Food and drink packers stack cartons and shrink-wrapped packs onto pallets in three shifts. Lifting them by hand injures people, and handling one pack at a time is too slow for several lines. They need a palletizing robot arm with its gripper, ready to bolt to the floor. It takes a whole layer from a conveyor, sets it on the stack without tilting it, and fetches the next empty pallet itself.

The hall is indoors at 5 to 40 °C, with carton dust and splashes from broken packs. Surfaces that touch packs are wiped down. A 400 V drive cabinet and compressed air at 6 bar are on site. Customers may change the gripper, so the tool face is standard.

The maker is a medium-sized machine builder with its own machining, sheet-metal work, welding, painting and assembly. It buys from the usual foundries, forges, moulders, heat treaters, spring makers, and drive and electronics suppliers.

| Target | Value |
|---|---|
| Volume | 500 a year |
| Payload, gripper included | 250 kg |
| Reach from the turning axis | 3.15 m |
| Layer mass | 80 kg |
| Layer sizes | 1,200 × 1,000 and 1,100 × 1,100 mm |
| Empty pallet | up to 30 kg |
| Stack, centred 2.2 m from the axis | from a 150 mm pallet on the floor to 2.2 m |
| Stations | anywhere on the full circle |
| Half turn, full load and reach | 3 s |
| Repeatability of placing | 1 mm |
| Mass, complete | at most 2,800 kg |
| Foot on the floor | at most 1.4 × 1.4 m |
| Tool face | ISO 9409-1-160-11-M12 |
| Works cost without cabinet | at most €45,000 |

# The design

**Where the tool face has to go**

1. *Working heights.* The gripper hangs 0.8 m below the tool face. The face must therefore work from 0.95 m, over a pallet on the floor, to 3.0 m, clear of a finished stack.

2. *Arm lengths.* The lower arm is 1,280 mm long and the upper 1,350. The controller opens them to 160° at most, where they span 2,590. With the shoulder 300 in front of the turning axis and the tool axis 260 beyond the wrist, reach is 300 + 2,590 + 260 = 3,150 mm.

3. *A 1,400 mm pedestal.* Standing on the floor, the arms would have to span √(1,640² + 2,435²) = 2,936 mm to clear the stack. Arms 13% longer would do it, but raise the loads on waist, shoulder and elbow. On the pedestal the span is 1,939. At the lowest layer the lower arm leans 78° of its 85°.

**Keeping the layer level**

4. *Rods instead of a wrist drive.* The load hangs 260 mm ahead of the wrist pivot: 250 × 9.81 × 0.26 = 640 Nm. A driven pitch axis would add a motor and reducer at the arm's tip, and their cost. Two levelling rods and a triangular link at the elbow hold the wrist's attitude instead. At the worst angle the upper rod's lever is 455 × sin 20° = 156 mm, so the load puts 4.1 kN in it. A 40 × 5 tube carries that at 7.5 MPa.

5. *The upper arm's drive stays at the shoulder.* A reducer and motor at the elbow weigh about 120 kg and would add 120 × 9.81 × 1.28 = 1.5 kNm to the shoulder. A 490 mm crank on the shoulder axis and a parallel rod move the upper arm instead.

**Carrying the arm's weight**

6. *Spring balancer.* With the lower arm down, load, upper arm and wrist ask (250 + 160) × 9.81 × 1.28 = 5.1 kNm. Lower arm and rods add about 1.7 by estimate. That exceeds the drive's rated 6.5 kNm. Two nested springs pull with 14 kN at a lever of 287 mm and take 4.0 kNm. A counterweight at 0.6 m would weigh 680 kg and break the mass limit. The springs are wound in opposite hands so that their coils cannot mesh.

**Four drives**

7. *Motors and reducers.* Waist and shoulder use three like motors, and the shoulder two like reducers, which keeps purchase and spares cheap. Cycloidal reducers bring their own main bearings.

| Axis | Needs | Has |
|---|---|---|
| Waist | about 4,000 kg·m² (estimate) to 95°/s | 12 kNm peak, reaching speed in 0.55 s |
| Lower arm | worst at 55° of lean, after the balancer: 6.8 × sin 55° − 7.8 kN × 0.267 m = 3.5 kNm held | 6.5 kNm rated, 16 peak |
| Crank | about 4.5 kNm held, upper arm level | 6.5 kNm rated, 16 peak |
| Tool | about 90 kg·m² to 240°/s | 2.0 kNm peak, reaching speed in 0.2 s |

At 95°/s a shoulder motor turns at 15.83 × 220 = 3,483 rpm, below its 4,000.

8. *A waist that turns fully round.* The reducer is hollow and the cables rise through it; its motor stands beside it and drives through an 18:92 gear pair. A fixed stop would end the turn at about 172° either way. The stop pin therefore tilts 43° to each side, and two springs stand it up again.

**Joints that must not work loose**

9. *Elbow.* Two journals are clamped against a ground spacer by an M24 rod at 220 kN, so they bend as one shaft. The balancer bends the joint with 14 kN × 126 mm = 1.8 kNm; it would open at 2.7. The spacer's length sets the tapered bearings, and no clamping force passes a roller. The wrist uses the same principle.

**Holding a layer without a floor under it**

10. *Four jaws.* Each has four bars 1,490 mm long. Neighbouring jaws stand 52 mm apart in height at a bar pitch of 100, so the bars cross at the corners; flat plates would collide there. The bars close from 1,290 to 970 mm. Racks on a shared pinion centre each pair of jaws.

11. *Grip.* A 63 mm cylinder with a 20 mm rod pulls about 1,400 N at 5 bar. At a friction of 0.5, four jaws hold 2,800 N against 785 N for 80 kg. For pallets the jaws drop to 1.5 bar and four hooks reach under the deck. Each hook carries 74 N and lifts 185.

**Making 500 a year**

- Base, frame, arms, crank, parallel rod and triangle are sand-cast ductile iron. Patterns pay at this volume, and cores give closed sections, with 15 mm walls in the lower arm. The shapes need draft, core openings and 4 mm of machining stock.
- The wrist housing is cast A356, because it rides at the arm's end.
- The pedestal is welded S235 plate, faced on top after welding. Straight plates need no pattern.
- The gripper is welded 304 from laser-cut sheet and sawn tube, for wiping down. Rail and carriage seats are milled after welding.
- Pins and journals are turned 42CrMo4; the five rod eyes are investment-cast steel.
- Bought: motors, reducers, bearings, seals, cylinders, rails, valve terminal and rotary feed-through.

**Cables and air**

Power, signals, gripper bus and air plug into a plate at the base's rear. Each motor has separate power, brake and resolver cables. A split foam seal closes the tunnel through which the harness leaves the connector box. Between it and the clamp on the frame lie 1,100 mm of loose harness, so 180° of turn twists it 164° per metre. The waist and shoulder motors' cables branch off on the frame. The others run inside both arms; the tool motor's end at the wrist, while gripper bus and air go down a conduit to the feed-through.

**Assembly**

1. Weld, face and paint the pedestal.
2. Join frame, waist reducer and base, and bolt them to the pedestal.
3. Fit waist motor, stop, boards and connector plate.
4. Lower the lower arm, with crank and parallel rod, between the frame's cheeks; fit shoulder reducers, covers and motors.
5. Hang the upper arm, then pin on the wrist.
6. Fit triangle, balancer and levelling rods.
7. Bolt on the gripper, fit the harness, press the tunnel seal in round it, and close clamps and covers.

For service, two M12 screws jack the balancer until its eyes are free. Four buttons at the rear release the brakes one by one; the upper arm is slung before the crank's is pressed, and the lower arm secured before the shoulder's.

**Check against the brief**

- Volume: processes chosen for it, output not shown. The frame is the slowest piece to machine and will set the pace; its hours for 500 a year must be set against the works' capacity.
- Payload: met on holding torque over the lower arm's whole travel; structural strength to be tested.
- Reach: met, 3,150 mm.
- Layer mass: the gripper is estimated at 155 to 162 kg, which leaves at least 88 kg. That is 242 kg of 250 with the layer, too close for an estimate: not shown until the gripper is weighed. Above 170 kg it must be lightened. Grip on the inner packs is to be tested.
- Layer sizes: met, 970 to 1,290 mm. Layers with an 800 mm side cannot be gripped.
- Empty pallet: met on hook force, 740 N against 294.
- Stack: met, bottom and top.
- Full circle: met, ±180°.
- Half turn: 180/95 + 0.55 = 2.4 s, met by calculation; motor heating over three shifts, and the hold on a layer at 3 rad/s² × 3.15 m = 9.5 m/s², to be tested.
- Repeatability: to be tested.
- Mass: met, 2,495 kg, partly estimated.
- Foot: met, 1,260 × 1,190 mm. Base and plugs overhang it at 1.4 m height. The pull on its eight floor anchors is still to be calculated, before release.
- Tool face: met, eleven M12 threads and a 12 mm dowel hole on a 160 mm circle, round a 100 mm recess.
- Cost: not costed; purchase prices and works hours must be added up against the €45,000 before release. Passive levelling, shared motors and reducers, and the plate pedestal serve it.
- Dust and splashes: to be tested. The connector box opens through its cable tunnel into the base's neck, which is open below, so its gaskets alone would keep dirt out only from above and behind. The box holds 400 V contacts and boards, so a split foam block closes the tunnel round the harness, with soft putty between the cables; it makes the harness slower to fit. Half a turn of the waist can twist the harness by 8° inside the seal, so the test must include that movement.
- Hall at 5 to 40 °C: open. Motor and reducer heat at 40 °C and the oil's drag at 5 °C need working out, then a test.
- Three shifts: life not shown. Fatigue of the balancer's springs and the life of bearings and reducers must be calculated for this duty, and whatever falls short made stronger before release.

Accepted trade-off: the balancer is welded shut and changed as a whole.

Not acceptable as they stand:

- The waist stop has no buffer, and its pin is replaced after a crash at speed. The loaded arm brings ½ × 4,000 × 1.66² = 5.5 kJ to it, so the stop needs a buffer sized for that, with its travel beyond ±180°.
- Only the controller limits how far the arms fold. Once a button has released the crank's brake, the upper arm can fall onto the lower one and crush whoever reaches between. Slinging it first depends on people alone, so a buffered stop between the arms must end the fold, which may cost a few degrees of it.

Next:

1. Work out the waist stop's buffer and the stop that ends the arms' fold, and draw them; the model that follows has neither. Release waits until they have held at full load and speed.
2. Run the dust and splash test, with the waist turning. Release waits for that too.
3. Weigh the gripper, and work out the anchors' pull, heat and cold, life and cost. Release waits for these as well.

design.py (build123d, millimetres) builds the pieces and their assembly, and ends with product, the parts list, where each made piece names the folder of its shop programs. Its other words: bodies: what moves as one, the first standing still; joins: how the copies of a body hold; joints: a tree, each at 0 in the pose drawn; stops: copies that meet at the end of a range; loops: pins that close a linkage; couples: gears, screws, belts and cables; springs: their two ends; order: each copy with the way it comes from, and how far; show: about six seconds of the product at work; stands: false if it is held, hung or bolted down; mounted: what a wall, door or bench holds; yearly: how many are made in a year; spec: the ratings, loads, sizes and flows of such a product; drives: what moves each axis; tools: tool points with their payload; harnesses: wires and cables with their ends, holds and runs, cut to length. Part 1 of 5:

FILE: design.py
"""Four-axis palletizing robot, 250 kg at 3.15 m, on its pedestal and with a layer gripper."""

import math
from functools import cache
from typing import NamedTuple

from build123d import *


UP, DOWN, FORE, AFT, LEFT, RIGHT = (0, 0, 1), (0, 0, -1), (1, 0, 0), (-1, 0, 0), (0, 1, 0), (0, -1, 0)
SIDES = ((-1, RIGHT), (1, LEFT))
ON_FACE = (Align.CENTER, Align.CENTER, Align.MIN)


class Boss(NamedTuple):
    """A circle that an outline wraps round. Plain (x, y, r) in an outline is a corner rounded by r."""
    x: float
    y: float
    r: float


class Cut(NamedTuple):
    """Round machined features. face: levelled down to the spots; seat: a flat-bottomed bore (cored: cast rough); spot: a counterbore; bore: sized by the boring head (shoulder: with no lead-in); drill, tap, ream."""
    kind: str
    out: tuple
    spots: list
    d: float
    depth: float
    void: float = 0  # the diameter that is open already


class Motor(NamedTuple):
    side: float
    length: float
    cap: float
    pilot: float
    circle: float
    bolt: int
    shaft: float
    shaft_length: float
    key: float
    amps: float
    sockets: tuple  # use, plug, place across the housing and from its end, and diameter


def polar(radius, angle, centre=(0, 0)):
    return centre[0] + radius * math.cos(math.radians(angle)), centre[1] + radius * math.sin(math.radians(angle))


def ring(count, d, start=0.0, centre=(0, 0)):
    return [polar(d / 2, start + 360 * k / count, centre) for k in range(count)]


def grid(xs, ys):
    return [(x, y) for x in xs for y in ys]


def pair(half, middle=0):
    return middle - half, middle + half


def at_x(x, points):
    return [(x, y, z) for y, z in points]


def at_y(y, points):
    return [(x, y, z) for x, z in points]


def at_z(z, points):
    return [(x, y, z) for x, y in points]


MIDDLE = [(0, 0)]

# Metric screws, ISO 4762
PITCH = {4: 0.7, 5: 0.8, 6: 1, 8: 1.25, 10: 1.5, 12: 1.75, 16: 2, 20: 2.5, 24: 3}
HEAD = {4: 7, 5: 8.5, 6: 10, 8: 13, 10: 16, 12: 18, 16: 24, 20: 30, 24: 36}
KEY = {4: 3, 5: 4, 6: 5, 8: 6, 10: 8, 12: 10, 16: 14, 20: 17, 24: 19}
CLEAR = {4: 4.5, 5: 5.5, 6: 6.6, 8: 9, 10: 11, 12: 13.5, 16: 17.5, 20: 22, 24: 26}
STOCK = 4  # left on castings for machining
PILOT = 6.6  # holes by which a casting is screwed to the machine's table
SLIP, WIDE_SLIP, PRESS, SHRINK, LEAD_IN = 0.03, 0.18, 0.04, 0.15, 0.8  # fits on the diameter: pins, large spigots, pressed and shrunk seats; chamfer of every seat
LIGHT_PRESS, CAP_PRESS = 0.015, 0.1  # under thin bearing rings and on an m6 dowel; caps that are pulled off again


def zero_mark(out, spots):
    """Each axis has a reamed hole in both its links: at zero the two lie in one plane, and the calibration gauge enters both."""
    return Cut("ream", out, spots, 6, 9)


PEDESTAL_HEIGHT = 1400
SHOULDER = (300, 815)
LOWER_LENGTH, UPPER_LENGTH, CRANK_LENGTH = 1280, 1350, 490
WRIST_OUT, WRIST_DOWN = 260, 250
TAIL_ANGLE = 182
REAR_LEVER, FRONT_LEVER = polar(460, 159), polar(455, 40)
BASE_YAW, LOWER_LEAN, UPPER_DROOP, TOOL_YAW = 9, 5, 18, 9
WAIST_RANGE, LOWER_RANGE, UPPER_RANGE, TOOL_RANGE = (-180, 180), (-42, 85), (-20, 120), (-300, 300)
LOWER_ROD_Y, UPPER_ROD_Y, BALANCER_Y = -405, -152, 256

# Drives
MAIN_MOTOR = Motor(side=180, length=212, cap=40, pilot=114.3, circle=200, bolt=12, shaft=32, shaft_length=58, key=10, amps=21,
                   sockets=(("motor", "M23 6", -22, 16, 28), ("coil", "M8 3", 10, 46, 11), ("resolver", "M12 12", 10, 16, 15)))
WRIST_MOTOR = Motor(side=130, length=170, cap=30, pilot=110, circle=145, bolt=8, shaft=24, shaft_length=45, key=8, amps=7.2,
                    sockets=(("motor", "M17 4", -14, 16, 21), ("coil", "M8 3", 14, 46, 11), ("resolver", "M12 12", 14, 16, 15)))
MOTOR_FLANGE, MOTOR_COLLAR, MOTOR_SOCKET, KEYWAY_DEPTH, GEAR_WEB = 18, 14, 8, 3.3, 20
CORD, GROOVE, MOTOR_RING, SHOULDER_RING, WAIST_RING = 3, 2.4, 119, 366, 470  # O-rings: cord, groove depth, bores
FLUTE_RADIUS, FLUTE_DEPTH = 20, 5
MODULE, PRESSURE_ANGLE, PINION_TEETH, GEAR_TEETH, BACKLASH, PINION_WIDTH, TOOTH_CHAMFER = 4, 20, 18, 92, 0.2, 45, 3
WAIST_RATIO, SHOULDER_RATIO, TOOL_RATIO = 36, 220, 81

# Pedestal
TOP_PLATE, FOOT_PLATE = (830, 760, 39), (1260, 1190, 25)
WALL, WALL_LEAN, WALL_INSET = 10, 5, 12
WALL_HEIGHT = (PEDESTAL_HEIGHT - TOP_PLATE[2] - FOOT_PLATE[2] - WALL * math.sin(math.radians(WALL_LEAN))) / math.cos(math.radians(WALL_LEAN))
WALL_FLARE = WALL_HEIGHT * math.sin(math.radians(WALL_LEAN))
CORNER_BREAK = 0.5  # on the four upright corners
ANCHOR_D, ANCHOR_HOLES = 40, grid(pair(580), pair(545)) + grid(pair(580), [0]) + grid([0], pair(545))
BASE_BOLTS = ring(4, 800, 37.5) + ring(4, 800, 52.5)
BASE_SLEEVES = [polar(400, 45), polar(400, 225)]
PEDESTAL_CUTS = [
    Cut("tap", UP, at_z(TOP_PLATE[2], BASE_BOLTS), 24, 46),
    Cut("ream", UP, at_z(TOP_PLATE[2], BASE_SLEEVES), 24, 42),
]

# Base; z = 0 is its mounting face
BASE_FOOT = [(-430, -360, 20), (290, -360, 120), (440, -150, 380), (440, 150, 380), (290, 360, 120), (-430, 360, 20)]
FOOT_HOLLOW = [(-398, -338, 20), (275, -338, 100), (416, -142, 340), (416, 142, 340), (275, 338, 100), (-398, 338, 20)]
FOOT_HEIGHT, BOLT_SEAT, NECK_TOP, CARRIER_SEAT, NECK_CEILING = 88, 78, 225, 220, 178
BASE_NECK = [(0, 70, 0), (342, 70, 0), (340, 92, 0), (285, 116, 150), (210, 160, 70), (206, NECK_TOP + STOCK, 0), (0, NECK_TOP + STOCK, 0)]
BASE_HOLLOW = [(0, -1, 0), (325, -1, 0), (320, 62, 25), (268, 94, 120), (184, 142, 40), (180, 175, 10), (0, 175, 0)]
BOX_REAR, BOX_FRONT, BOX_TOP, BOX_FLOOR, BOX_WALL, HUMP_TOP = -640, -400, 196, 14, 18, 175
BASE_WING = [(-652, 0, 0), (-335, 0, 0), (-338, 216, 34), (-402, 216, 30), (-420, BOX_TOP, 10), (-718, BOX_TOP, 8)]
LIFTING_EYE = (-370, 180)
FEET, FOOT_RADIUS, FOOT_LIFT = ring(4, 800, 45), 78, 3  # only the four faced feet touch the pedestal
# Lid and connector plate are screwed down on milled lands; a sponge gasket lies in a rebate or groove inside the screws, squeezed by a third
LAND, REBATE, REBATE_WIDTH, SPONGE = 2, 2, 10, 3
LID_SEAT, PANEL_SEAT = Pos(0, 0, BOX_TOP + LAND), Plane((BOX_REAR - LAND, 0, 0), RIGHT, AFT).location
LID_LAND, LID_OPENING = (BOX_REAR, BOX_FRONT, -327, 327, 8), (-614, -428, -302, 302, 16)
PANEL_LAND, PANEL_OPENING = (-319, 319, 13, 186, 4), (-292, 292, 40, 158, 3)
COVER_SCREWS = grid((-632, -409), range(-300, 301, 120)) + grid([-520], pair(320))
PLATE_SCREWS = grid((-309, -103, 103, 309), (22, 177))
CARRIER_SCREWS, SLEEVE_SCREWS = ring(16, 300, 11.25), ring(4, 158, 45)
SLEEVE_D, SLEEVE_LAND = 135, (172, 226)  # both lip seals run on the hard land
STOP_X, STOP_PIVOT, STOP_D, STOP_AXLE, STOP_TILT, STOP_SCREWS = -290, 26, 40, 16, 43, grid([-8], pair(74))
WAIST_MARK, NECK_PAD, SKIRT_PAD = -76, 262, 300
SIDE_HOLES, WING_HOLES, FOOT_RELIEFS = [(-14, 60), (8, 22)], [(-606, 80), (-527, 143)], [(-345, -262, 15), (-215, 190, 5)]
CLAMP_SCREW, ARM_CLAMP_SCREW, CLAMP_HEIGHT, CLAMP_AXIS, SADDLE_AXIS, TRUNK_BUNDLE, ARM_BUNDLE, CONDUIT_D = 30, 21, 80, 50, 20, 31, 17, 38.7
BOARD_AT, BOARD_SIZE, BRAKE_BOARD_SIZE, BOARD_THICKNESS, STANDOFF = (-545, 222), (100, 150), (120, 80), 1.6, 14
BOARD_HOLES, BRAKE_BOARD_HOLES = grid(pair(44), pair(69)), grid(pair(54), pair(34))
BATTERY_AT, BASE_CLAMP_X = (-455, 235), -446
TUNNEL_HALF, TUNNEL_TOP, TUNNEL_ROUND, TUNNEL_SEAL = 72, 140, 12, 24  # the cable tunnel from the box into the neck, and the thickness of its seal
BATTERY = (36, 74, 68)  # two upright D cells (IEC R20) and their protection
EARTH_AT, EARTH_BAR, EARTH_FEET, EARTH_PITCH, PLATE_EARTH = (-515, -255, 31), (100, 12, 15), pair(42), 10, (110, 130)
SCREEN_CLAMP_X, SCREEN_CLAMP_AXIS, SCREEN_BUNDLE = -525, BOX_FLOOR + CLAMP_AXIS - EARTH_AT[2], 22
BASE_CUTS = [
    Cut("face", DOWN, at_z(0, FEET), 180, STOCK),
    Cut("face", UP, at_z(NECK_TOP, MIDDLE), 420, STOCK, 120),
    Cut("seat", UP, at_z(NECK_TOP, MIDDLE), 390, NECK_TOP - CARRIER_SEAT, 120),
    Cut("seat", UP, at_z(CARRIER_SEAT, MIDDLE), 178, 16, 120),
    Cut("cored", UP, at_z(CARRIER_SEAT - 16, MIDDLE), SLEEVE_D, 34, SLEEVE_D),
    Cut("face", UP, at_z(HUMP_TOP, grid([STOP_X], pair(30))), 132, STOCK + 1),
    Cut("spot", UP, at_z(FOOT_HEIGHT, BASE_BOLTS), 50, FOOT_HEIGHT - BOLT_SEAT),
    Cut("drill", UP, at_z(BOLT_SEAT, BASE_BOLTS), CLEAR[24], 80),
    Cut("drill", UP, at_z(CARRIER_SEAT, CARRIER_SCREWS), CLEAR[16], 50),
    Cut("ream", DOWN, at_z(0, BASE_SLEEVES), 24, 26),
    Cut("spot", DOWN, at_z(175, CARRIER_SCREWS), 28, NECK_CEILING - 175),
    Cut("tap", UP, at_z(CARRIER_SEAT - 16, SLEEVE_SCREWS), 6, 14),
    Cut("tap", UP, at_z(HUMP_TOP, [(STOP_X + x, y) for x, y in STOP_SCREWS]), 16, 28),
    Cut("tap", UP, at_z(BOX_TOP + LAND, COVER_SCREWS), 6, 14),
    Cut("tap", AFT, at_x(BOX_REAR - LAND, PLATE_SCREWS), 6, 12),
    Cut("tap", UP, at_z(BOX_FLOOR, grid([BASE_CLAMP_X], pair(CLAMP_SCREW))), 6, 17),
    Cut("face", UP, at_z(EARTH_AT[2], [(EARTH_AT[0] + x, EARTH_AT[1]) for x in range(-39, 40, 26)] + grid([SCREEN_CLAMP_X], (-20, 0, 20))), 40, 3),  # seats of earth bar and screen clamp, kept free of paint
    Cut("tap", UP, at_z(EARTH_AT[2], [(EARTH_AT[0] + x, EARTH_AT[1]) for x in EARTH_FEET] + grid([SCREEN_CLAMP_X], pair(ARM_CLAMP_SCREW))), 6, 17),
    Cut("tap", UP, at_z(BOX_FLOOR, [(BOARD_AT[0] + x, BOARD_AT[1] + y) for x, y in BOARD_HOLES] + grid([BATTERY_AT[0]], pair(44, BATTERY_AT[1]))), 4, 16),
    *[Cut("drill", out, at_y(s * 356, [LIFTING_EYE]), 34, 30) for s, out in SIDES],
    *[Cut("tap", out, [(x, s * (360 - z * math.tan(math.radians(2))), z) for x, z in SIDE_HOLES + WING_HOLES], 8, 12) for s, out in SIDES],
    zero_mark((*polar(1, WAIST_MARK), 0), at_z(155, [polar(NECK_PAD, WAIST_MARK)])),
]

# Connector plate, seen from behind: x runs to the robot's right, y up
GASKET, SQUEEZED = 2, 1.6
PLATE, HATCH_SHEET, COVER_SHEET, SOCKET_DEPTH, PLUG_END, FLOOR_CABLE_DROP = 6, 3, 3, 16, 100, PEDESTAL_HEIGHT - 40
POWER_SOCKET, POWER_SCREWS = (0, 72), grid(pair(44), pair(16, 72))
HOOD_SCREWS = grid(pair(45), [0])
HOOD_TAPS = Cut("tap", UP, at_z(14, HOOD_SCREWS), 4, 8)
ROUND_SOCKETS = {"signal": (-130, 120), "gripper": (78, 64), "air": (-78, 64)}
BRAKE_BOARD_AT, BUTTONS = (215, 100), grid((-39, -13, 13, 39), [20])
GUARD, GUARD_SCREWS = (140, 34, 4, (0, 20)), grid(pair(61), [20])

# Stop pin, cable sleeve and waist reducer
STOP_BLOCK, STOP_SLOT = (70, 180, 46), (STOP_D + 0.4, 92, STOP_D / 2)
STOP_PEG, PEG_END, PEG_NECK, PEG_HEIGHT, PEG_ANCHORS = (6, 40), 49, 44, 36, grid(pair(80), [36])  # the centring springs' pegs
STOP_SPRING, STOP_SPRING_FREE = (15, 1.3, 21), 49  # outside, wire, active coils; neither goes slack
STOP_SPRING_LENGTH = math.dist((0, STOP_PIVOT + PEG_HEIGHT), PEG_ANCHORS[0]) - STOP_PEG[0]


def peg_holes(face, points):
    return Cut("ream", FORE, at_x(face, points), STOP_PEG[0], face + STOP_PEG[1] - PEG_END + 1)


STOP_CUTS = [Cut("drill", UP, at_z(STOP_BLOCK[2], STOP_SCREWS), CLEAR[16], STOP_BLOCK[2] + 2),
             Cut("ream", FORE, at_x(STOP_BLOCK[0] / 2, [(0, STOP_PIVOT)]), STOP_AXLE - 0.02, STOP_BLOCK[0] + 2),  # P7, tight on the m6 axle
             peg_holes(STOP_BLOCK[0] / 2, PEG_ANCHORS)]
STOP_PIN_CUTS = [Cut("ream", FORE, at_x(STOP_D / 2 + 1, MIDDLE), STOP_AXLE + 0.1, STOP_D + 4), peg_holes(STOP_D / 2, [(0, PEG_HEIGHT)])]
SLEEVE_CUTS = [Cut("drill", UP, at_z(7, SLEEVE_SCREWS), CLEAR[6], 9)]
WAIST_CARRIER_TAPS = Cut("tap", DOWN, at_z(CARRIER_SEAT, CARRIER_SCREWS), 16, 34)

# Turning frame, from the same origin
SKIRT_RADIUS, SKIRT_BOTTOM, CASE_SEAT, DECK_BOTTOM, DECK_TOP, MOTOR_SEAT, PAD_Y = 290, 290, 330, 380, 430, 434, 384
CHEEK_IN, CHEEK_OUT, CHEEK_DRAFT, CHEEK_RECESS, HUB_FACE = 205, 320, 7, 233, 190
WAIST_MOTOR_ANGLE = 124
WAIST_MOTOR_AT = polar(MODULE * (PINION_TEETH + GEAR_TEETH) / 2, WAIST_MOTOR_ANGLE)
WAIST_MOTOR_SCREWS = ring(4, MAIN_MOTOR.circle, 45, WAIST_MOTOR_AT)
ROD_ANCHOR = (SHOULDER[0] + REAR_LEVER[0], SHOULDER[1] + REAR_LEVER[1])
BALANCER_ANCHOR = (SHOULDER[0], SHOULDER[1] + 290)
DECK = [Boss(0, 0, 318), (-165, -PAD_Y - STOCK, 10), (170, -PAD_Y - STOCK, 10), (185, -260, 20), (400, -260, 20), (400, 260, 20), (185, 260, 20), (170, PAD_Y + STOCK, 10), (-165, PAD_Y + STOCK, 10)]
CHEEK_FRONT = [(-14, 386, 34), (425, 386, 60), (486, 545, 400), Boss(*SHOULDER, 254)]
RIGHT_CHEEK = CHEEK_FRONT + [Boss(*ROD_ANCHOR, 66), (-14, 705, 130)]
LEFT_CHEEK = CHEEK_FRONT + [(48, 715, 30), (-14, 690, 40)]
POCKET_FRONT = [(24, 432, 20), (398, 432, 20), (448, 556, 300), (474, 680, 20)]
CHEEK_POCKETS = (POCKET_FRONT + [(220, 1026, 20), Boss(*ROD_ANCHOR, 28), (24, 712, 100)], POCKET_FRONT + [(110, 760, 20), (72, 682, 40), (24, 662, 20)])
BALANCER_LUG = [(222, 1025, 12), (378, 1025, 12), (346, 1146, 16), (254, 1146, 16)]
CABLE_WINDOW = (268, 520, 104, 56)
OUTPUT_Y, FLANGE_SEAT_Y, OUTPUT_D, REDUCER_D, REDUCER_FLANGE_D = 185, 290, 290, 370, 440
SHOULDER_SCREWS, OUTPUT_SCREWS = ring(20, 410), ring(12, 230, 15)
CASE_SCREWS = ring(24, 504, WAIST_MOTOR_ANGLE + 7.5)[1:-1]
FRAME_CLAMPS_X = (135, 290)
DRAIN_ANGLE = WAIST_MOTOR_ANGLE - 30  # between two screws of the case
WAIST_FILLER, WAIST_DRAIN, GEAR_SEAL_Z = polar(190, 215), (*polar(232, DRAIN_ANGLE), 276), 386
OUTPUT_SCREW_SEAT, OUTPUT_RINGS = 112, (190, 260)
DRAIN_TAP = Cut("tap", (*polar(1, DRAIN_ANGLE), 0), [WAIST_DRAIN], 16, 14)
CRANK_DAMPER, DAMPER_HEIGHT = (355, -105, 590), 30
OVERRUN, CRANK_TOP_DAMPER = 2.5, (500, -160, 700)  # degrees from the end of a range to its damper
OVERTRAVEL = 9  # degrees past the end of a range, with its damper pressed in, over which the rods stay free
ARM_BACK = Pos(SHOULDER[0], 0, SHOULDER[1]) * Rot(0, LOWER_RANGE[0] - OVERRUN - 90, 0)  # the lower arm as it meets its rear damper
ARM_REAR, ARM_FOOT, ARM_BELLY = 46, 150, (300, -212)
BELLY_SLOPE = math.degrees(math.atan2(-ARM_BELLY[1], ARM_BELLY[0]) - math.asin(ARM_FOOT / math.hypot(*ARM_BELLY)))
ARM_DAMPER, DAMPER_PLATE, DAMPER_LEVER, DAMPER_Y, DAMPER_SCREWS = (90, 60, 66), 6, 184, 76, grid(pair(28), [0])
DAMPER_SHELF = Pos(SHOULDER[0], 0, SHOULDER[1]) * Rot(0, LOWER_RANGE[1] + OVERRUN + BELLY_SLOPE - 90, 0) * Pos(DAMPER_LEVER, 0, -ARM_FOOT - ARM_DAMPER[2])  # it lies as the arm's front does when they meet
SHELF_RIB = [(362, 420, 0), (398, 420, 0), (488, 548, 0), (404, 566, 0)]
ARM_BACK_DAMPER = (205, 88, ARM_REAR + DAMPER_HEIGHT)
STUD_D, STUD_PRESS, STUD_THREAD = 40, 0.06, (16, 30)  # the balancer's anchor
PIN_THREAD, JOURNAL_THREAD = (-62, -38), (128, 148)
JOURNAL_IN, JOURNAL_END, TRIANGLE_CONES, ELBOW_CAP_SEAT = 50, 278, (203, 255), 11.5
THROUGH_ROD, THROUGH_BORE, NUT_SEAT = (24, 630), 25, 7
CAP_GROOVE = (88, 17, 21)
PIN_SEAT, PIN_PILOT = 21, 14  # from the middle of a rod eye to the face that carries its pin; depth of the pin's pilot
COLLAR_D, COLLAR_SINK = 60, 4  # the two overhung pins stand on collars that are sunk into their bosses
LINK_THREAD = tuple(z - COLLAR_SINK for z in PIN_THREAD)


def link_pin_cuts(out, y, point, depth=46):
    """The collar's seat, the pilot and the thread that take a link pin."""
    seat = y - out[1] * COLLAR_SINK
    return [Cut("spot", out, at_y(y, [point]), COLLAR_D + 1, COLLAR_SINK), Cut("seat", out, at_y(seat, [point]), 30, PIN_PILOT),
            Cut("tap", out, at_y(seat - out[1] * PIN_PILOT, [point]), 20, depth - PIN_PILOT)]


FRAME_CUTS = [
    *[Cut("drill", out, at_y(s * (CHEEK_OUT + 6), [(34, 615), (60, 465), (340, 460), (440, 604)]), 10, 70) for s, out in SIDES],  # for clamping
    Cut("drill", UP, at_z(DECK_TOP, grid((-55, -18, 18, 55, 140), pair(360)) + [(-140, 360)]), 9, 55),  # for clamping
    Cut("spot", DOWN, at_z(CASE_SEAT - 3, MIDDLE), 542, 3, 476),
    Cut("cored", DOWN, at_z(CASE_SEAT, MIDDLE), 460, 16, 460),
    Cut("seat", DOWN, at_z(402, MIDDLE), 160, 14, 140),
    Cut("tap", DOWN, at_z(CASE_SEAT, CASE_SCREWS), 12, 28),
    Cut("face", UP, at_z(MOTOR_SEAT, [WAIST_MOTOR_AT]), 154, STOCK, 104),
    Cut("face", UP, at_z(MOTOR_SEAT, WAIST_MOTOR_SCREWS), 32, STOCK),
    Cut("cored", UP, at_z(MOTOR_SEAT, [WAIST_MOTOR_AT]), MAIN_MOTOR.pilot, 13, MAIN_MOTOR.pilot),
    Cut("tap", UP, at_z(MOTOR_SEAT, WAIST_MOTOR_SCREWS), 12, 20),
    Cut("tap", UP, at_z(DECK_TOP, grid(FRAME_CLAMPS_X, pair(CLAMP_SCREW))), 6, 14),
    Cut("spot", UP, at_z(DECK_TOP, [WAIST_FILLER]), 30, 2),
    Cut("tap", UP, at_z(DECK_TOP - 2, [WAIST_FILLER]), 16, 31),
    Cut("tap", tuple(Plane(DAMPER_SHELF).z_dir), [tuple((DAMPER_SHELF * Pos(x, y)).position) for x, _ in DAMPER_SCREWS for y in pair(DAMPER_Y)], 8, 17),
    Cut("tap", AFT, [CRANK_DAMPER], 10, 22),
    Cut("tap", UP, [CRANK_TOP_DAMPER], 10, 22),
    Cut("tap", tuple(-Plane(ARM_BACK).z_dir), [tuple((ARM_BACK * Pos(*ARM_BACK_DAMPER)).position)], 10, 22),
    zero_mark(FORE, at_x(SHOULDER[0] + 252.8, grid(pair(CHEEK_IN + 14), [SHOULDER[1]]))),
    zero_mark((*polar(1, WAIST_MARK), 0), at_z(305, [polar(SKIRT_PAD, WAIST_MARK)])),
    *[cut for s, out in SIDES for cut in (
        Cut("face", out, at_y(s * PAD_Y, grid(range(-150, 151, 60), [405])), 82, STOCK),
        Cut("tap", out, at_y(s * PAD_Y, grid(pair(96), [405])), 24, 40),
        Cut("spot", out, at_y(s * (FLANGE_SEAT_Y + 3), [SHOULDER]), REDUCER_FLANGE_D + 2, 3, REDUCER_D + 16),
        Cut("cored", out, at_y(s * FLANGE_SEAT_Y, [SHOULDER]), REDUCER_D, 16, REDUCER_D),
        Cut("tap", out, at_y(s * FLANGE_SEAT_Y, ring(20, 410, 0, SHOULDER)), 12, 34))],
    Cut("face", RIGHT, at_y(LOWER_ROD_Y + PIN_SEAT, [ROD_ANCHOR]), 90, STOCK),
    *link_pin_cuts(RIGHT, LOWER_ROD_Y + PIN_SEAT, ROD_ANCHOR),
    Cut("face", LEFT, at_y(BALANCER_Y - PIN_SEAT, [BALANCER_ANCHOR]), 92, 70),
    Cut("bore", LEFT, at_y(BALANCER_Y - PIN_SEAT, [BALANCER_ANCHOR]), STUD_D, BALANCER_Y - PIN_SEAT - HUB_FACE + 1),
    *[Cut("tap", (*polar(1, angle), 0), [(*polar(SKIRT_RADIUS, angle), 340)], 10, 10) for angle in range(15, 360, 15) if angle not in (120, 135, 285)],
]

# Lower arm: x along it from the shoulder, z to the rear
ELBOW = (LOWER_LENGTH, 0)
CRANK_FLOAT = 0.08  # the reducers locate both links, so the crank's bearings float in the arm: this play across, and 2 to the shoulder
LOWER_HALF, FOOT_GAP, FORK_GAP, FORK_FACE = 128, 50, 90, 130
LOWER_OUTLINE = [Boss(0, 0, ARM_FOOT), (*ARM_BELLY, 600), (800, -170, 2500), (1100, -120, 1500), Boss(*ELBOW, 80), (1150, ARM_REAR, 150), (165, ARM_REAR, 90)]
LOWER_HOLLOW = [(160, -160, 30), (300, -195, 400), (800, -154, 2500), (1110, -100, 30), (1110, 31, 30), (160, 31, 30)]
FOOT_OPENING = [(-200, -260, 0), (172, -260, 0), (185, 200, 0), (-200, 200, 0)]
FORK_OPENING = [(1015, -200, 0), (1400, -200, 0), (1400, 120, 0), (1125, 120, 0)]
HATCH_X, HATCH_Z, HATCH, HATCH_SCREWS = 597, 50, (160, 124), grid(pair(68), [0])
ELBOW_DAMPERS = at_z(48, grid([1060], pair(56)))
LOWER_CLAMPS, LOWER_WALL_IN = [(400, -70), (930, -40)], 113
LOWER_CLAMP_SCREWS = [(x, v) for x, z in LOWER_CLAMPS for v in pair(ARM_CLAMP_SCREW, z)]
LOWER_CUTS = [
    *[Cut("drill", out, at_y(s * LOWER_HALF, [(185, -80), (1180, -20), *LOWER_CLAMP_SCREWS]), CLEAR[6], 82) for s, out in SIDES],  # those without a cable clamp are for clamping
    Cut("face", LEFT, at_y(HUB_FACE, MIDDLE), 324, STOCK, 90),
    Cut("seat", LEFT, at_y(HUB_FACE, MIDDLE), OUTPUT_D, HUB_FACE - OUTPUT_Y, 90),
    Cut("tap", LEFT, at_y(OUTPUT_Y, ring(12, 230, 15 + LOWER_LEAN)), 16, 32),
    Cut("cored", RIGHT, at_y(-LOWER_HALF, MIDDLE), 150 + CRANK_FLOAT, 64, 136),
    *[Cut("face", out, at_y(s * FORK_FACE, [ELBOW]), 134, STOCK) for s, out in SIDES],
    *[Cut("bore", out, at_y(s * FORK_FACE, [ELBOW]), 80, FORK_FACE - FORK_GAP + 1) for s, out in SIDES],
    Cut("tap", UP, at_z(HATCH_Z, [(HATCH_X + x, y) for x, y in HATCH_SCREWS]), 6, 12),
    Cut("tap", UP, ELBOW_DAMPERS, 10, 24),
    zero_mark(DOWN, [(0, 160, -159.5)]),
]

# Crank: x along it from the shoulder, z below it
CRANK_PIN = (CRANK_LENGTH, 0)
CLEVIS_FACE, CLEVIS_GAP, CLEVIS_HEAD, CLEVIS_LOCK, CRANK_DISC_IN = 80, 39, 96, 39, 135
CLEVIS_LAP, ROD_GRIP, WRIST_GRIP, ROD_SCREW_SEAT, WRIST_SCREW_SEAT = 22, 14, 72, 70, 75
CRANK_DISC = [Boss(0, 0, 172), (255, 40, 40), (225, 160, 60), (95, 215, 60)]
CRANK_LUG_FACE = CRANK_TOP_DAMPER[2] + DAMPER_HEIGHT - SHOULDER[1]
CRANK_LUG = [(110, CRANK_LUG_FACE, 6), (228, CRANK_LUG_FACE, 6), (228, -50, 16), (150, 10, 6)]  # as it lies on its damper
CRANK_ARM = [(48, 168, 16), (150, 100, 150), (215, 18, 60), (390, 0, 120), Boss(*CRANK_PIN, 62), (255, 182, 300), (88, 242, 24)]
CRANK_PLAN = [(20, -180, 0), (250, -180, 80), (400, -CLEVIS_FACE + 2, 80), (580, -CLEVIS_FACE + 2, 0), (580, CLEVIS_FACE - 2, 0), (330, CLEVIS_FACE - 2, 100), (170, -70, 100), (20, -70, 0)]
CRANK_POCKET_PLAN = [(20, -152, 0), (240, -152, 60), (400, -46, 0), (400, 110, 0), (20, 110, 0)]
CRANK_SLOT = [(640, 110, 0), (440, 110, 0), (422, 42, 20), (240, -26, 0), (240, -150, 0), (640, -150, 0)]
CRANK_POCKET = [(88, 172, 12), (168, 118, 150), (228, 42, 30), (340, 36, 30), (392, 54, 12), (398, 88, 12), (245, 158, 250), (106, 208, 12)]


def clevis_cuts(point, face, gap=CLEVIS_GAP, cored=0):
    """Both faces of a fork and the bore through them, with the thread that locks the pin's head."""
    return [*[Cut("face", out, at_y(s * face, [point]), 108, STOCK) for s, out in SIDES],
            *[Cut("bore", out, at_y(s * face, [point]), 60, face - gap + 1, cored) for s, out in SIDES],
            Cut("tap", RIGHT, at_y(-face, [(point[0] + CLEVIS_LOCK, point[1])]), 6, 15)]


CRANK_CUTS = [
    Cut("drill", LEFT, at_y(-CRANK_DISC_IN, [(112, 185), (165, 160), (220, 140), (232, 65)]), PILOT, 60),
    Cut("face", RIGHT, at_y(-HUB_FACE, MIDDLE), 328, STOCK, 110),
    Cut("seat", RIGHT, at_y(-HUB_FACE, MIDDLE), OUTPUT_D, HUB_FACE - OUTPUT_Y, 110),
    Cut("seat", RIGHT, at_y(-OUTPUT_Y, MIDDLE), 142, 9, 110),
    Cut("cored", RIGHT, at_y(9 - OUTPUT_Y, MIDDLE), 128, 46, 128),
    Cut("tap", RIGHT, at_y(-OUTPUT_Y, OUTPUT_SCREWS), 16, 32),
    *clevis_cuts(CRANK_PIN, CLEVIS_FACE),
    zero_mark(*at_y(0, [polar(1, -TAIL_ANGLE)]), at_y(-158, [polar(171.3, -TAIL_ANGLE)])),
]

# Parallel rod
ROD_HALF = 35
ROD_OUTLINE = [Boss(0, 0, 63), (95, -42, 150), (LOWER_LENGTH / 2, -47, 9000), (LOWER_LENGTH - 95, -42, 150), Boss(*ELBOW, 63), (LOWER_LENGTH - 95, 42, 150), (LOWER_LENGTH / 2, 47, 9000), (95, 42, 150)]
PARALLEL_CUTS = [
    Cut("drill", RIGHT, at_y(-14, grid(pair(500, LOWER_LENGTH / 2), [0]) + [(LOWER_LENGTH / 2, 0)]), PILOT, 32),
    Cut("face", RIGHT, at_y(-ROD_HALF, [(0, 0), ELBOW]), 120, STOCK, 76),
    Cut("cored", RIGHT, at_y(-ROD_HALF, [(0, 0), ELBOW]), 90 - PRESS, ROD_HALF + ROD_GRIP, 78),
]

# Upper arm: x along it from the elbow, z above it
TAIL, TIP = polar(CRANK_LENGTH, TAIL_ANGLE), (UPPER_LENGTH, 0)
UPPER_HALF, UPPER_WALL_IN, LUG_FACE, LUG_GAP, TIP_FACE = 78, 67, 85, 45, 80
UPPER_OUTLINE = [Boss(*TAIL, 63), (-405, 0, 70), (-105, 6, 60), Boss(0, 0, 76), (115, 45, 110), (430, 68, 1500), (720, 42, 2500), Boss(*TIP, 58), (640, 220, 4000), (-178, 320, 200), (-430, 72, 120)]
UPPER_HOLLOW = [(-376, 24, 24), (-140, 22, 24), (-85, 92, 40), (95, 92, 40), (150, 61, 40), (430, 80, 1500), (720, 54, 2500), (1270, -32, 24), (1270, 63, 24), (640, 208, 4000), (-174, 307, 190), (-416, 64, 16)]
UPPER_WINDOWS = [(520, 150, 232, 66, -6), (70, 205, 200, 66, -4)]
LUG_OPENING = [(-150, -120, 0), (170, -120, 0), (170, 110, 0), (-150, 110, 0)]
TAIL_SLOT = [(-620, -140, 0), (-250, -140, 0), (-250, -20, 0), (-400, 14, 40), (-455, 70, 0), (-620, 70, 0)]
TIP_OPENING = [(1140, -90, 0), (1284, -90, 0), (1270, 10, 0), (1160, 10, 0)]
TAIL_LUG = [(-440, 50, 8), (-330, 140, 8), Boss(-428, 108, 26)]
UPPER_CLAMPS = [(355, 167, -8), (1130, 41, -12)]  # x, z, slope
UPPER_CLAMP_SCREWS = [polar(v, slope + 90, (x, z)) for x, z, slope in UPPER_CLAMPS for v in pair(ARM_CLAMP_SCREW)]
CLAMP_RECESS, DRESS_BOSS_FACE, DRESS_BOSSES = 2, 82, ring(2, 66, 80, (700, 125)) + ring(2, 66, 80, (1198, 29))
UPPER_CUTS = [
    *[Cut("drill", out, at_y(s * UPPER_HALF, UPPER_CLAMP_SCREWS), CLEAR[6], 16) for s, out in SIDES],
    Cut("tap", LEFT, at_y(DRESS_BOSS_FACE, DRESS_BOSSES), 8, 20),
    *clevis_cuts(TAIL, CLEVIS_FACE),
    *[cut for s, out in SIDES for cut in (
        Cut("face", out, at_y(s * LUG_FACE, MIDDLE), 138, STOCK, 86),
        Cut("cored", out, at_y(s * LUG_FACE, MIDDLE), 100 - PRESS, 33, 88),
        Cut("face", out, at_y(s * TIP_FACE, [TIP]), 108, STOCK, 68),
        Cut("cored", out, at_y(s * TIP_FACE, [TIP]), 80 - PRESS, 28, 70),
        Cut("shoulder", out, at_y(s * (LUG_FACE - 33), MIDDLE), 92, 9, 88),
        Cut("shoulder", out, at_y(s * (TIP_FACE - 28), [TIP]), 74, TIP_FACE - 27, 70))],
]

# Triangle, from the elbow: its plate stands askew between the planes of the two levelling rods
TRIANGLE_SKEW = math.degrees(math.atan2(UPPER_ROD_Y - LOWER_ROD_Y, FRONT_LEVER[0] - REAR_LEVER[0]))
TRIANGLE_PLANE = Pos(0, UPPER_ROD_Y - FRONT_LEVER[0] * math.tan(math.radians(TRIANGLE_SKEW)), 0) * Rot(0, 0, TRIANGLE_SKEW)
TRIANGLE_OUTLINE = [Boss(-450, 170, 28), Boss(0, 5, 52), (150, 108, 400), Boss(364, 288, 28)]
TRIANGLE_PANEL = [(-400, 168, 8), (-75, 36, 12), (0, 84, 70), (62, 62, 12), (136, 128, 400), (285, 239, 8), (285, 275, 8)]  # its front tip leaves a wall to the upper rod's swing
TRIANGLE_WINDOW = [(-42, 196, 6), (-22, 168, 6), (8, 160, 6), (6, 202, 6)]
TRIANGLE_RIM, TRIANGLE_WEB, TRIANGLE_HUB, EAR_OUT, EAR_IN, EYE_GAP = 20, 7, (-170, -305), 42, 65, 19
FORK_PIN_FACE, PIN_RECESS = EAR_OUT + 8.5, (42, 3)
TRIANGLE_DRAFT = 13  # the rim draws from the mould square to the plate, and from the core boxes along the pins
ROD_FORKS = [(REAR_LEVER, LOWER_ROD_Y, (-175, -48 + OVERTRAVEL)), (FRONT_LEVER, UPPER_ROD_Y, (-120 - OVERTRAVEL, 20))]  # pin, plane and swing of each rod
NIPPLE_AT = (0, -sum(TRIANGLE_CONES) / 2, -62)
TRIANGLE_CUTS = [
    Cut("drill", RIGHT, [(x, TRIANGLE_PLANE.position.Y + x * math.tan(math.radians(TRIANGLE_SKEW)) - 20, z) for x, z in ((-250, 140), (-85, 75), (90, 125), (190, 215))], PILOT, 40),
    *[cut for y, out, depth in zip(TRIANGLE_HUB, (LEFT, RIGHT), (33, 50)) for cut in (
        Cut("face", out, at_y(y, MIDDLE), 128, STOCK, 82), Cut("cored", out, at_y(y, MIDDLE), 95 - PRESS, depth, 84))],
    *[cut for pin, y, _ in ROD_FORKS for cut in (
        Cut("face", RIGHT, at_y(y - EAR_OUT, [pin]), 100, STOCK),
        Cut("seat", RIGHT, at_y(y - EAR_OUT, [pin]), 38, EAR_OUT + PIN_SEAT),
        Cut("spot", RIGHT, at_y(y + PIN_SEAT, [pin]), 30, PIN_PILOT),
        Cut("tap", RIGHT, at_y(y + PIN_SEAT + PIN_PILOT, [pin]), 20, 36))],
    Cut("tap", DOWN, [NIPPLE_AT], 6, 23),
]

# Wrist housing, from its pivot
TOOL_AXIS = (WRIST_OUT, 0)
POT_RADIUS, POT_BOTTOM, POT_TOP, WRIST_IN, WRIST_SIDE, WRIST_FACE = 126, -197, -118, 85, 129, 150
WRIST_EAR = [Boss(0, 0, 56), (118, -168, 60), (318, -172, 30)]
WRIST_HORN = WRIST_EAR + [(372, 120, 500), (368, 235, 60), Boss(*FRONT_LEVER, 44), (116, -12, 40)]
WRIST_CHEEK = WRIST_EAR + [(325, -70, 24), (130, -50, 80)]
HORN_PANEL = [(150, -40, 30), (150, -125, 20), (290, -130, 20), (338, 182, 14), (292, 186, 14)]
WRIST_CLAMP = (128, -45, -158)
GEARHEAD_SCREWS, GEARHEAD_TOP = ring(12, 190, 15), -104
GEARHEAD_TAPS = Cut("tap", UP, at_z(GEARHEAD_TOP - POT_BOTTOM, ring(4, WRIST_MOTOR.circle, 45)), 8, 16)
DRESS_X, DRESS_BEND, CONDUIT_CLAMP_Z, CONDUIT_CLAMP_AXIS = 250, -190, 160, 32
DRESS_SCREWS, TORQUE_PIN_Y, TORQUE_PIN, STATOR_FLOAT = grid(pair(22, DRESS_X), [-100]), 188, 12, 5
CLAMP_TAPS = Cut("tap", DOWN, at_z(0, grid([0], pair(ARM_CLAMP_SCREW))), 6, 17)
WRIST_CUTS = [
    *[Cut("drill", out, at_y(s * WRIST_SIDE, [(78, -52), (175, -85), (300, -98)] + [(316, 165)] * (s < 0)), PILOT, 48) for s, out in SIDES],
    Cut("face", DOWN, at_z(POT_BOTTOM, [TOOL_AXIS]), 216, STOCK, 156),
    Cut("cored", DOWN, at_z(POT_BOTTOM, [TOOL_AXIS]), 166, 30, 166),
    Cut("tap", DOWN, at_z(POT_BOTTOM, ring(12, 190, 15, TOOL_AXIS)), 8, 20),
    *clevis_cuts((0, 0), WRIST_FACE, WRIST_IN, 50),
    Cut("face", RIGHT, at_y(UPPER_ROD_Y + PIN_SEAT, [FRONT_LEVER]), 90, STOCK),
    *link_pin_cuts(RIGHT, UPPER_ROD_Y + PIN_SEAT, FRONT_LEVER, 48),
    Cut("tap", LEFT, at_y(WRIST_SIDE, DRESS_SCREWS), 8, 18),
    zero_mark(FORE, [(WRIST_OUT + POT_RADIUS, 0, POT_BOTTOM + 16)]),
    Cut("tap", AFT, at_x(WRIST_CLAMP[0], grid([WRIST_CLAMP[1]], pair(ARM_CLAMP_SCREW, WRIST_CLAMP[2]))), 6, 15),
]

# Turning disc, ISO 9409-1-160-11-M12; z = 0 is the tool face
DISC_D, DISC_HEIGHT = 200, 24
TOOL_HOLES = ring(12, 160)
DISC_DOWEL_ANGLE = 15
DISC_DOWEL, *DISC_SCREWS = ring(12, 122, DISC_DOWEL_ANGLE)  # the screws alone hold 3,600 Nm; the dowel clocks the disc
DISC_SLOT = (13, 12.02, DISC_DOWEL_ANGLE)  # the spigot alone centres the disc, so the dowel stands in a radial slot
GEARHEAD_OUTPUT_TAPS = Cut("tap", DOWN, at_z(0, DISC_SCREWS), 10, 22)
DISC_CUTS = [
    Cut("tap", DOWN, at_z(0, TOOL_HOLES[1:]), 12, DISC_HEIGHT + 4),
    Cut("ream", DOWN, at_z(0, TOOL_HOLES[:1]), 12, DISC_HEIGHT + 2),
    Cut("drill", DOWN, at_z(0, DISC_SCREWS), CLEAR[10], DISC_HEIGHT + 2),
    Cut("spot", DOWN, at_z(0, DISC_SCREWS), 18, 11),
    zero_mark(FORE, [(DISC_D / 2, 0, DISC_HEIGHT / 2)]),
]

# Shoulder cover; z = 0 lies on the reducer
REDUCER_LENGTH, COVER_D, COVER_RIM, COVER_PAD, COVER_HOLLOW = 137, 446, 18, 26, 336
OIL_PLUGS = [polar(156, angle) for angle in (90, 155, 270)]
COVER_CUTS = [
    Cut("spot", UP, at_z(COVER_RIM + 2, SHOULDER_SCREWS), 24, 2),
    Cut("drill", UP, at_z(COVER_RIM, SHOULDER_SCREWS), CLEAR[12], 22),
    Cut("face", DOWN, at_z(0, MIDDLE), COVER_D + 4, STOCK, COVER_HOLLOW),
    Cut("seat", DOWN, at_z(0, MIDDLE), 350, 5, COVER_HOLLOW),
    Cut("face", UP, at_z(COVER_PAD, MIDDLE), 258, STOCK, 100),
    Cut("cored", UP, at_z(COVER_PAD, MIDDLE), MAIN_MOTOR.pilot, 30, MAIN_MOTOR.pilot),
    Cut("spot", UP, at_z(COVER_PAD - 2, OIL_PLUGS), 28, 2),
    Cut("tap", UP, at_z(COVER_PAD - 4, OIL_PLUGS), 16, 22),
    Cut("tap", UP, at_z(COVER_PAD, ring(4, MAIN_MOTOR.circle, 45)), 12, 20),
]

# Rod eye; its shank lies along x
EYE_D, EYE_HALF, EYE_GRIP, EYE_SHOULDER, EYE_END, SPIGOT_D, TUBE_D = 84, 17, 12.5, 70, 98, 29.9, 40
EYE_CUTS = [Cut("seat", UP, at_z(EYE_HALF, MIDDLE), 62 - PRESS, EYE_HALF + EYE_GRIP, 55), Cut("tap", FORE, at_x(EYE_END, MIDDLE), 16, 26)]
STUD_RELIEF = (27.5, EYE_GRIP - 0.5, STUD_THREAD[0])

# Balancer; z = 0 is its upper eye, and the rod points down
CAN_D, CAN_WALL, CAN_TOP, CAN_BOTTOM, LID = 230, 5, -62, -742, 20
PISTON_HEIGHT, BALANCER_ROD_D, BALANCER_ROD_BORE, BALANCER_ROD_LENGTH = 22, 70, 56, 824
BALANCER_SPAN = math.dist(polar(LOWER_LENGTH, 90 - LOWER_LEAN, SHOULDER), BALANCER_ANCHOR)
PISTON_TOP = EYE_SHOULDER + 7 + BALANCER_ROD_LENGTH - BALANCER_SPAN
TOP_EYE, TOP_EYE_THICKNESS = [(-78, CAN_TOP, 0), (78, CAN_TOP, 0), Boss(0, 0, 62)], 40
TOP_EYE_CUTS = [Cut("seat", UP, at_z(TOP_EYE_THICKNESS, MIDDLE), 90 - PRESS, 38, 70), Cut("spot", UP, at_z(2, MIDDLE), 82, 3, 70)]
SPRING_LENGTH = PISTON_TOP - PISTON_HEIGHT - CAN_BOTTOM - LID
OUTER_SPRING, INNER_SPRING, SPRING_FREE = (208, 20, 10), (150, 15, 13), 660  # outside, wire, active coils; the outer is right-handed, the inner left-handed, 9 apart
SEAT_STEP, SEAT_SPIGOT, SEAT_PLAY, SEAT_BORE = 14, 20, 2, 100
INNER_LENGTH, INNER_FREE = SPRING_LENGTH - 2 * SEAT_STEP, SPRING_FREE - 2 * SEAT_STEP
GUIDE_D, GUIDE_BORE, GUIDE_LENGTH, GUIDE_RING_D, GUIDE_PLAY = 50, 30, 450, 83.8, 0.4
BUSH_D, BUSH_LENGTH, BUSH_SEAT = 58, 40, 70  # the bush lies in the rod's upper end, clear of the piston's weld
LOWEST_ELBOW = polar(LOWER_LENGTH, 90 - LOWER_RANGE[1] - OVERTRAVEL, SHOULDER)
BALANCER_DIP = math.degrees(math.atan2(BALANCER_ANCHOR[1] - LOWEST_ELBOW[1], LOWEST_ELBOW[0] - BALANCER_ANCHOR[0]))
ROD_ROOM = BALANCER_ROD_D / 2 + 5  # from the rod's axis to the frame's cast skin
JACK_HOLES = ring(2, 180, 25)
JACK_CUTS = [Cut("tap", DOWN, at_z(0, JACK_HOLES), 12, LID + 4)]

# Gripper; z = 0 is the tool face. At 5 bar each jaw presses with 1,400 N: three times what a layer of 90 kg asks at a friction of 0.5.
HUB_SIDE, HUB_THICKNESS, POST, POST_AT, POST_BOTTOM, BEAM, BEAM_WALL, BEAM_END = 280, 12, 50, 100, -252, 40, 2.5, 662
POST_FACE = POST_AT + POST / 2
BEAM_TOP = (-207, -130)  # end jaws, side jaws

JAW_RADIUS, JAW_SHEET, JAW_BEND, JAW_FLANGE, JAW_BEAM, JAW_WING = 537, 10, 20, 107, 74, 38
BRACKET, BRACKET_BEND, TIE_WALL, CYLINDER_PLATE = 6, 9, 4, 12
END_JAW, SIDE_JAW = (720, 501, 110), (600, 553, 80)  # width, height, leg
RIB_DEPTH, RIB_Y = (50, 40), (255, 260)  # the ribs keep each leg under 70 MPa, even if the lowered hooks meet a pallet at the full 5 bar
BAR_D, BAR_BORE, BAR_LENGTH, BAR_PITCH, BAR_TOP = 22, 19.6, 1490, 100, (-466, -414)
GUIDE_HEIGHT, CARRIAGE_AT, RAIL_AT, RAIL_LENGTH, RAIL_WIDTH, RAIL_HEIGHT, RAIL_SEAT = 30, 467, 526, 270, 20, 20.75, 13.2  # ISO 12090 profile rail 20
RAIL_SCREWS, CARRIAGE_SCREWS, CARRIAGE_SIZE = grid(range(-120, 121, 60), [0]), grid(pair(25), pair(16)), (91, 44)
PAD_SIDES, PAD_BAR, PAD_SEAT, JAW_SKIM = (-11, 14), 10, 7.5, 0.5  # the rails' and carriages' seats are milled after welding
JAW_DROP = PAD_SEAT + GUIDE_HEIGHT
PAD_CUTS = [Cut("tap", UP, at_z(PAD_SEAT, RAIL_SCREWS), 5, PAD_SEAT + 2)]
BEAM_CUTS = [Cut("drill", FORE, [(BEAM / 2, 0, RAIL_AT + x - POST_FACE) for x, _ in RAIL_SCREWS], CLEAR[6], 6)]  # room for the tap
CYLINDER_FACE, CYLINDER_DROP, CYLINDER_LENGTH, CYLINDER_SCREWS = 370, 89, 281, grid(pair(28.25), pair(28.25))  # ISO 15552, bore 63
JAW_TRAVEL, HOOK_TRAVEL = (-20, 140), 150  # 970 to 1,290 between the bars: layers of 1200 x 1000, 1219 x 1016, and 1100 or 1165 square
PISTON_AT, ROD_SHOULDER, ROD_THREAD, COUPLER_END = -190, 57, 32, JAW_RADIUS - JAW_SHEET - CYLINDER_FACE
CYLINDER_PORTS, PORT_HEIGHT, ELBOW_PORT = (-15, 15 - CYLINDER_LENGTH), 52, (0, -46, 31 - CYLINDER_LENGTH)
CYLINDER_LEVELS = [top - BEAM - CYLINDER_DROP for top in BEAM_TOP]
RACK_D, RACK_MODULE, RACK_TEETH, RACK_TAIL, RACK_STUD = 15, 1.5, 60, -160, 24  # opposite jaws mesh with one pinion, so they centre the layer
RACK_PITCH_RADIUS = RACK_MODULE * RACK_TEETH / 2
RACK_Y = RACK_PITCH_RADIUS + RACK_D / 2 - RACK_MODULE
JAW_PINION_WIDTH, JAW_PINION_PLAY = 23.8, 0.6  # the end play covers the scatter of axle, block and pinions, and the acetal's growth when warm
RACK_BLOCK, RACK_POCKET, RACK_AXLE, BLOCK_SCREWS = (132, 132, 110), JAW_PINION_WIDTH + JAW_PINION_PLAY, 16, grid(pair(28), pair(55))
BLOCK_TOP = RACK_BLOCK[2] / 2
BLOCK_CUTS = [*[Cut("spot", out, at_z(out[2] * BLOCK_TOP, MIDDLE), 96, RACK_POCKET) for out in (UP, DOWN)],
              Cut("ream", UP, at_z(BLOCK_TOP - RACK_POCKET, MIDDLE), RACK_AXLE, 66), Cut("tap", UP, at_z(BLOCK_TOP, BLOCK_SCREWS), 6, 17),
              Cut("drill", FORE, at_x(RACK_BLOCK[0] / 2, grid(pair(RACK_Y), [(BEAM_TOP[0] - BEAM_TOP[1]) / 2])), RACK_D + 0.3, RACK_BLOCK[0] + 6),
              Cut("drill", LEFT, at_y(RACK_BLOCK[1] / 2, grid(pair(RACK_Y), [(BEAM_TOP[1] - BEAM_TOP[0]) / 2])), RACK_D + 0.3, RACK_BLOCK[1] + 6)]
BRACE_TOP, BRACE_END, BRACE_WIDTH, BRACE_THICKNESS = -90, 450, 30, 8
HOOK_Y, HOOK_TOP, HOOK_BODY, HOOK_BARREL, HOOK_RODS = 305, -400, (36, 82, 374), 224, pair(28)
HOOK_PORTS, TINE_LENGTH = [(HOOK_BODY[0] / 2, 0, 12), (42, 0, 28 - HOOK_BARREL)], 47  # the tine ends 3 behind the bars' gripping face
HOOK_SCREWS, TINE_SCREWS, HOOK_FOOT = grid(pair(13), (-240, -340)), grid([0], pair(15)), -390
TINE_TAPS = Cut("tap", DOWN, at_z(HOOK_FOOT, grid([HOOK_BODY[0] / 2], pair(15))), 6, 12)
CARRIAGE_SCREW_REACH = 15  # under the washer: 9.5 of flange, and 5.5 of the carriage's 6.3 of thread
CARRIAGE_TAPS = Cut("tap", UP, at_z(GUIDE_HEIGHT, CARRIAGE_SCREWS), 5, 6.3)
CYLINDER_TAPS = Cut("tap", UP, at_z(0, CYLINDER_SCREWS), 8, 16)
CYLINDER_PLATE_CUTS = [Cut("drill", UP, at_z(CYLINDER_PLATE, CYLINDER_SCREWS), CLEAR[8], CYLINDER_PLATE + 2)]
TOOL_SCREWS = [point for k, point in enumerate(TOOL_HOLES) if k % 3]
SWIVEL_SCREWS, SWIVEL_OUTLETS = grid(pair(107), pair(39)), grid(pair(22), [112])
SWIVEL_HEIGHT, CONDUIT_END = 40, (-70, 230, -44)
SWIVEL_BEARING = (258, 20, 28)  # the stator rides on this four-point bearing alone
JUNCTION, JUNCTION_Y, JUNCTION_WALL, JUNCTION_SOCKETS = (-50, 70, -76, 14), (202, 258), 9, (-48, -18)
LID_SCREWS = grid((-45, 65), (-71, 9))
LID_TAPS = Cut("tap", LEFT, at_y(JUNCTION_Y[1], LID_SCREWS), 4, 10)
STATOR_TAPS = Cut("tap", UP, at_z(SWIVEL_HEIGHT, [(0, TORQUE_PIN_Y)]), 10, 19)
VALVE_Y, VALVE_SIZE, VALVE_STATIONS = -122, (140, 64, 62), range(-45, 46, 18)
REGULATOR = (62, 36, 24)
HOSE_BORE, JAW_ORDER = {4: 2.5, 6: 4, 8: 6, 12: 9}, (1, 3, 0, 2)
VALVE_SCREWS, SWITCH_INPUTS = grid(pair(64), [-130]), grid((36, 18, -36, -18), [-23])
HUB_CUTS = [Cut("bore", UP, at_z(HUB_THICKNESS, MIDDLE), 90, HUB_THICKNESS + 1, 89.2), Cut("drill", UP, at_z(HUB_THICKNESS, TOOL_SCREWS), CLEAR[12], HUB_THICKNESS + 2),
            Cut("tap", UP, at_z(HUB_THICKNESS, SWIVEL_SCREWS + VALVE_SCREWS), 6, HUB_THICKNESS + 2), Cut("ream", UP, at_z(HUB_THICKNESS, TOOL_HOLES[:1]), 12, HUB_THICKNESS + 2),
            zero_mark(FORE, [(HUB_SIDE / 2, 0, HUB_THICKNESS / 2)])]
CHAIN_FIXED, CHAIN_MOVING, CHAIN_LOOP, CHAIN_RADIUS, CHAIN_WIDTH, CHAIN_HEIGHT = 335, 454, 635, 84, 36, 24
CHAIN_SCREWS, CHAIN_TAIL = grid([-8], pair(8)), 38
CHAIN_LEVELS = (BEAM_TOP[0] + BRACKET + CHAIN_HEIGHT / 2, BEAM_TOP[0] - BEAM - JAW_DROP + CHAIN_HEIGHT / 2 + 1)
CHAIN_DIVIDERS = [(CHAIN_FIXED + 4, CHAIN_LEVELS[0]), (CHAIN_LOOP - 28, CHAIN_LEVELS[1] + 2 * CHAIN_RADIUS - 4)]
CHAIN_END_HALF, DISTRIBUTOR = CHAIN_WIDTH / 2 - 4.5, (JAW_RADIUS - JAW_FLANGE - 13, JAW_RADIUS - JAW_FLANGE - 1)
HOSE_CLIP_BORE, HOSE_CLIP_AXIS, HOSE_CLIP_SCREW = 12, 8, -12
TIE_CUTS = [Cut("tap", FORE, [(BEAM / 2, -BEAM / 2 - HOSE_CLIP_SCREW, POST_AT - POST / 2)], 4, 6)]

# Bearings: bore, outside, width, and whether tapered
CRANK_BEARING, ROD_BEARING, EYE_BEARING, ELBOW_BEARING = (120, 150, 16), (50, 90, 2 * ROD_GRIP), (30, 62, 2 * EYE_GRIP), (65, 100, 23, True)
TRIANGLE_BEARING, WRIST_BEARING, BALANCER_BEARING = (60, 95, 23, True), (50, 80, 20, True), (60, 90, 36)


# Sketches and features that many pieces share

def outline(points):
    """A face bounded anticlockwise by straight lines, rounded corners and bosses."""
    wrapped = [p.r if isinstance(p, Boss) else 0 for p in points]
    lines = []
    for k, p in enumerate(points):
        n = (k + 1) % len(points)
        a, b = Vector(*p[:2]), Vector(*points[n][:2])
        way, lean = (b - a).normalized(), (wrapped[k] - wrapped[n]) / (b - a).length
        normal = way * lean + Vector(way.Y, -way.X) * math.sqrt(1 - lean ** 2)
        lines.append([a + normal * wrapped[k], b + normal * wrapped[n]])
    ways = [(b - a).normalized() for a, b in lines]
    for k, p in enumerate(points):
        if not isinstance(p, Boss):
            trim = p[2] * math.tan(math.radians(ways[k - 1].get_angle(ways[k])) / 2)
            lines[k - 1][1] -= ways[k - 1] * trim
            lines[k][0] += ways[k] * trim
    edges = []
    for k, p in enumerate(points):
        if p[2]:
            edges.append(Edge.make_tangent_arc(lines[k - 1][1], ways[k - 1], lines[k][0]))
        edges.append(Edge.make_line(*lines[k]))
    return Face(Wire(edges))


def oblong(x0, x1, y0, y1, r=0):
    return [(x0, y0, r), (x1, y0, r), (x1, y1, r), (x0, y1, r)]


def widened(sizes, by):
    x0, x1, y0, y1, r = sizes
    return oblong(x0 - by, x1 + by, y0 - by, y1 + by, r + by)


def oval(x, y, length, width, angle=0):
    return [Boss(*polar(half, angle, (x, y)), width / 2) for half in pair((length - width) / 2)]


def slab(face, plane, height, edge=0, taper=0):
    """The face raised from the plane (sunk, if height is negative) with draft, its far edge rounded."""
    with BuildPart() as part:
        extrude(plane * face, amount=height, dir=plane.z_dir)
        if taper:
            walls = part.faces().filter_by(lambda f: abs(f.normal_at().dot(plane.z_dir)) < 0.5)
            draft(walls, plane, math.copysign(taper, height))
        if edge:
            fillet(part.faces().sort_by(Axis(plane.origin, plane.z_dir * height))[-1].edges(), edge)
    return part.part


def flat_slab(points, z0, z1, edge=0, taper=0):
    """An outline in x and y, from z0 to z1."""
    return slab(outline(points), Plane.XY.offset(z0), z1 - z0, edge, taper)


def side_slab(points, y0, y1, edge=0, taper=0):
    """An outline in x and z, from y0 to y1."""
    return slab(outline(points), Plane.XZ.offset(-y0), y0 - y1, edge, taper)


def parted(points, half, edge=0, taper=0):
    """An outline in x and z, drafted both ways from the parting at y = 0."""
    with BuildPart() as part:
        add(side_slab(points, 0, half, edge, taper))
        mirror(about=Plane.XZ)
    return part.part


def side_boss(point, radius, y0, y1, edge=0, taper=0):
    return slab(Pos(*point) * Face(Wire.make_circle(radius)), Plane.XZ.offset(-y0), y0 - y1, edge, taper)


def flat_boss(point, radius, z0, z1, edge=0, taper=0):
    return slab(Pos(*point) * Face(Wire.make_circle(radius)), Plane.XY.offset(z0), z1 - z0, edge, taper)


def spun(points):
    """An outline in r and z, revolved about z."""
    with BuildPart() as part:
        revolve(Plane.XZ * outline(points), Axis.Z)
    return part.part


def turned(steps, bores=(), edge=LEAD_IN):
    """A shaft along z from (diameter, from, to) steps, less its bores, with its outside corners chamfered."""
    with BuildPart() as part:
        with BuildSketch(Plane.XZ) as section:
            for rows, mode in ((steps, Mode.ADD), (bores, Mode.SUBTRACT)):
                for d, z0, z1 in rows:
                    with Locations((0, z0)):
                        Rectangle(d / 2, z1 - z0, align=Align.MIN, mode=mode)
            face = section.face()
            corners = [v for v in section.vertices() if v.X > 0 and sum(face.is_inside((v.X + x, v.Y + y)) for x, y in grid(pair(0.01), pair(0.01))) == 1]
            corners = [v for v in corners if all(e.length > 2.1 * edge for e in section.edges() if v in e.vertices())]
            if edge and corners:
                chamfer(corners, edge)
        revolve(axis=Axis.Z)
    return part.part


def tube(outer, inner, length, edge=0, start=0):
    return turned([(outer, start, start + length)], [(inner, start, start + length)], edge)


def facing(point, out):
    """The place at that point whose z looks along out."""
    return Plane(origin=point, z_dir=out).location
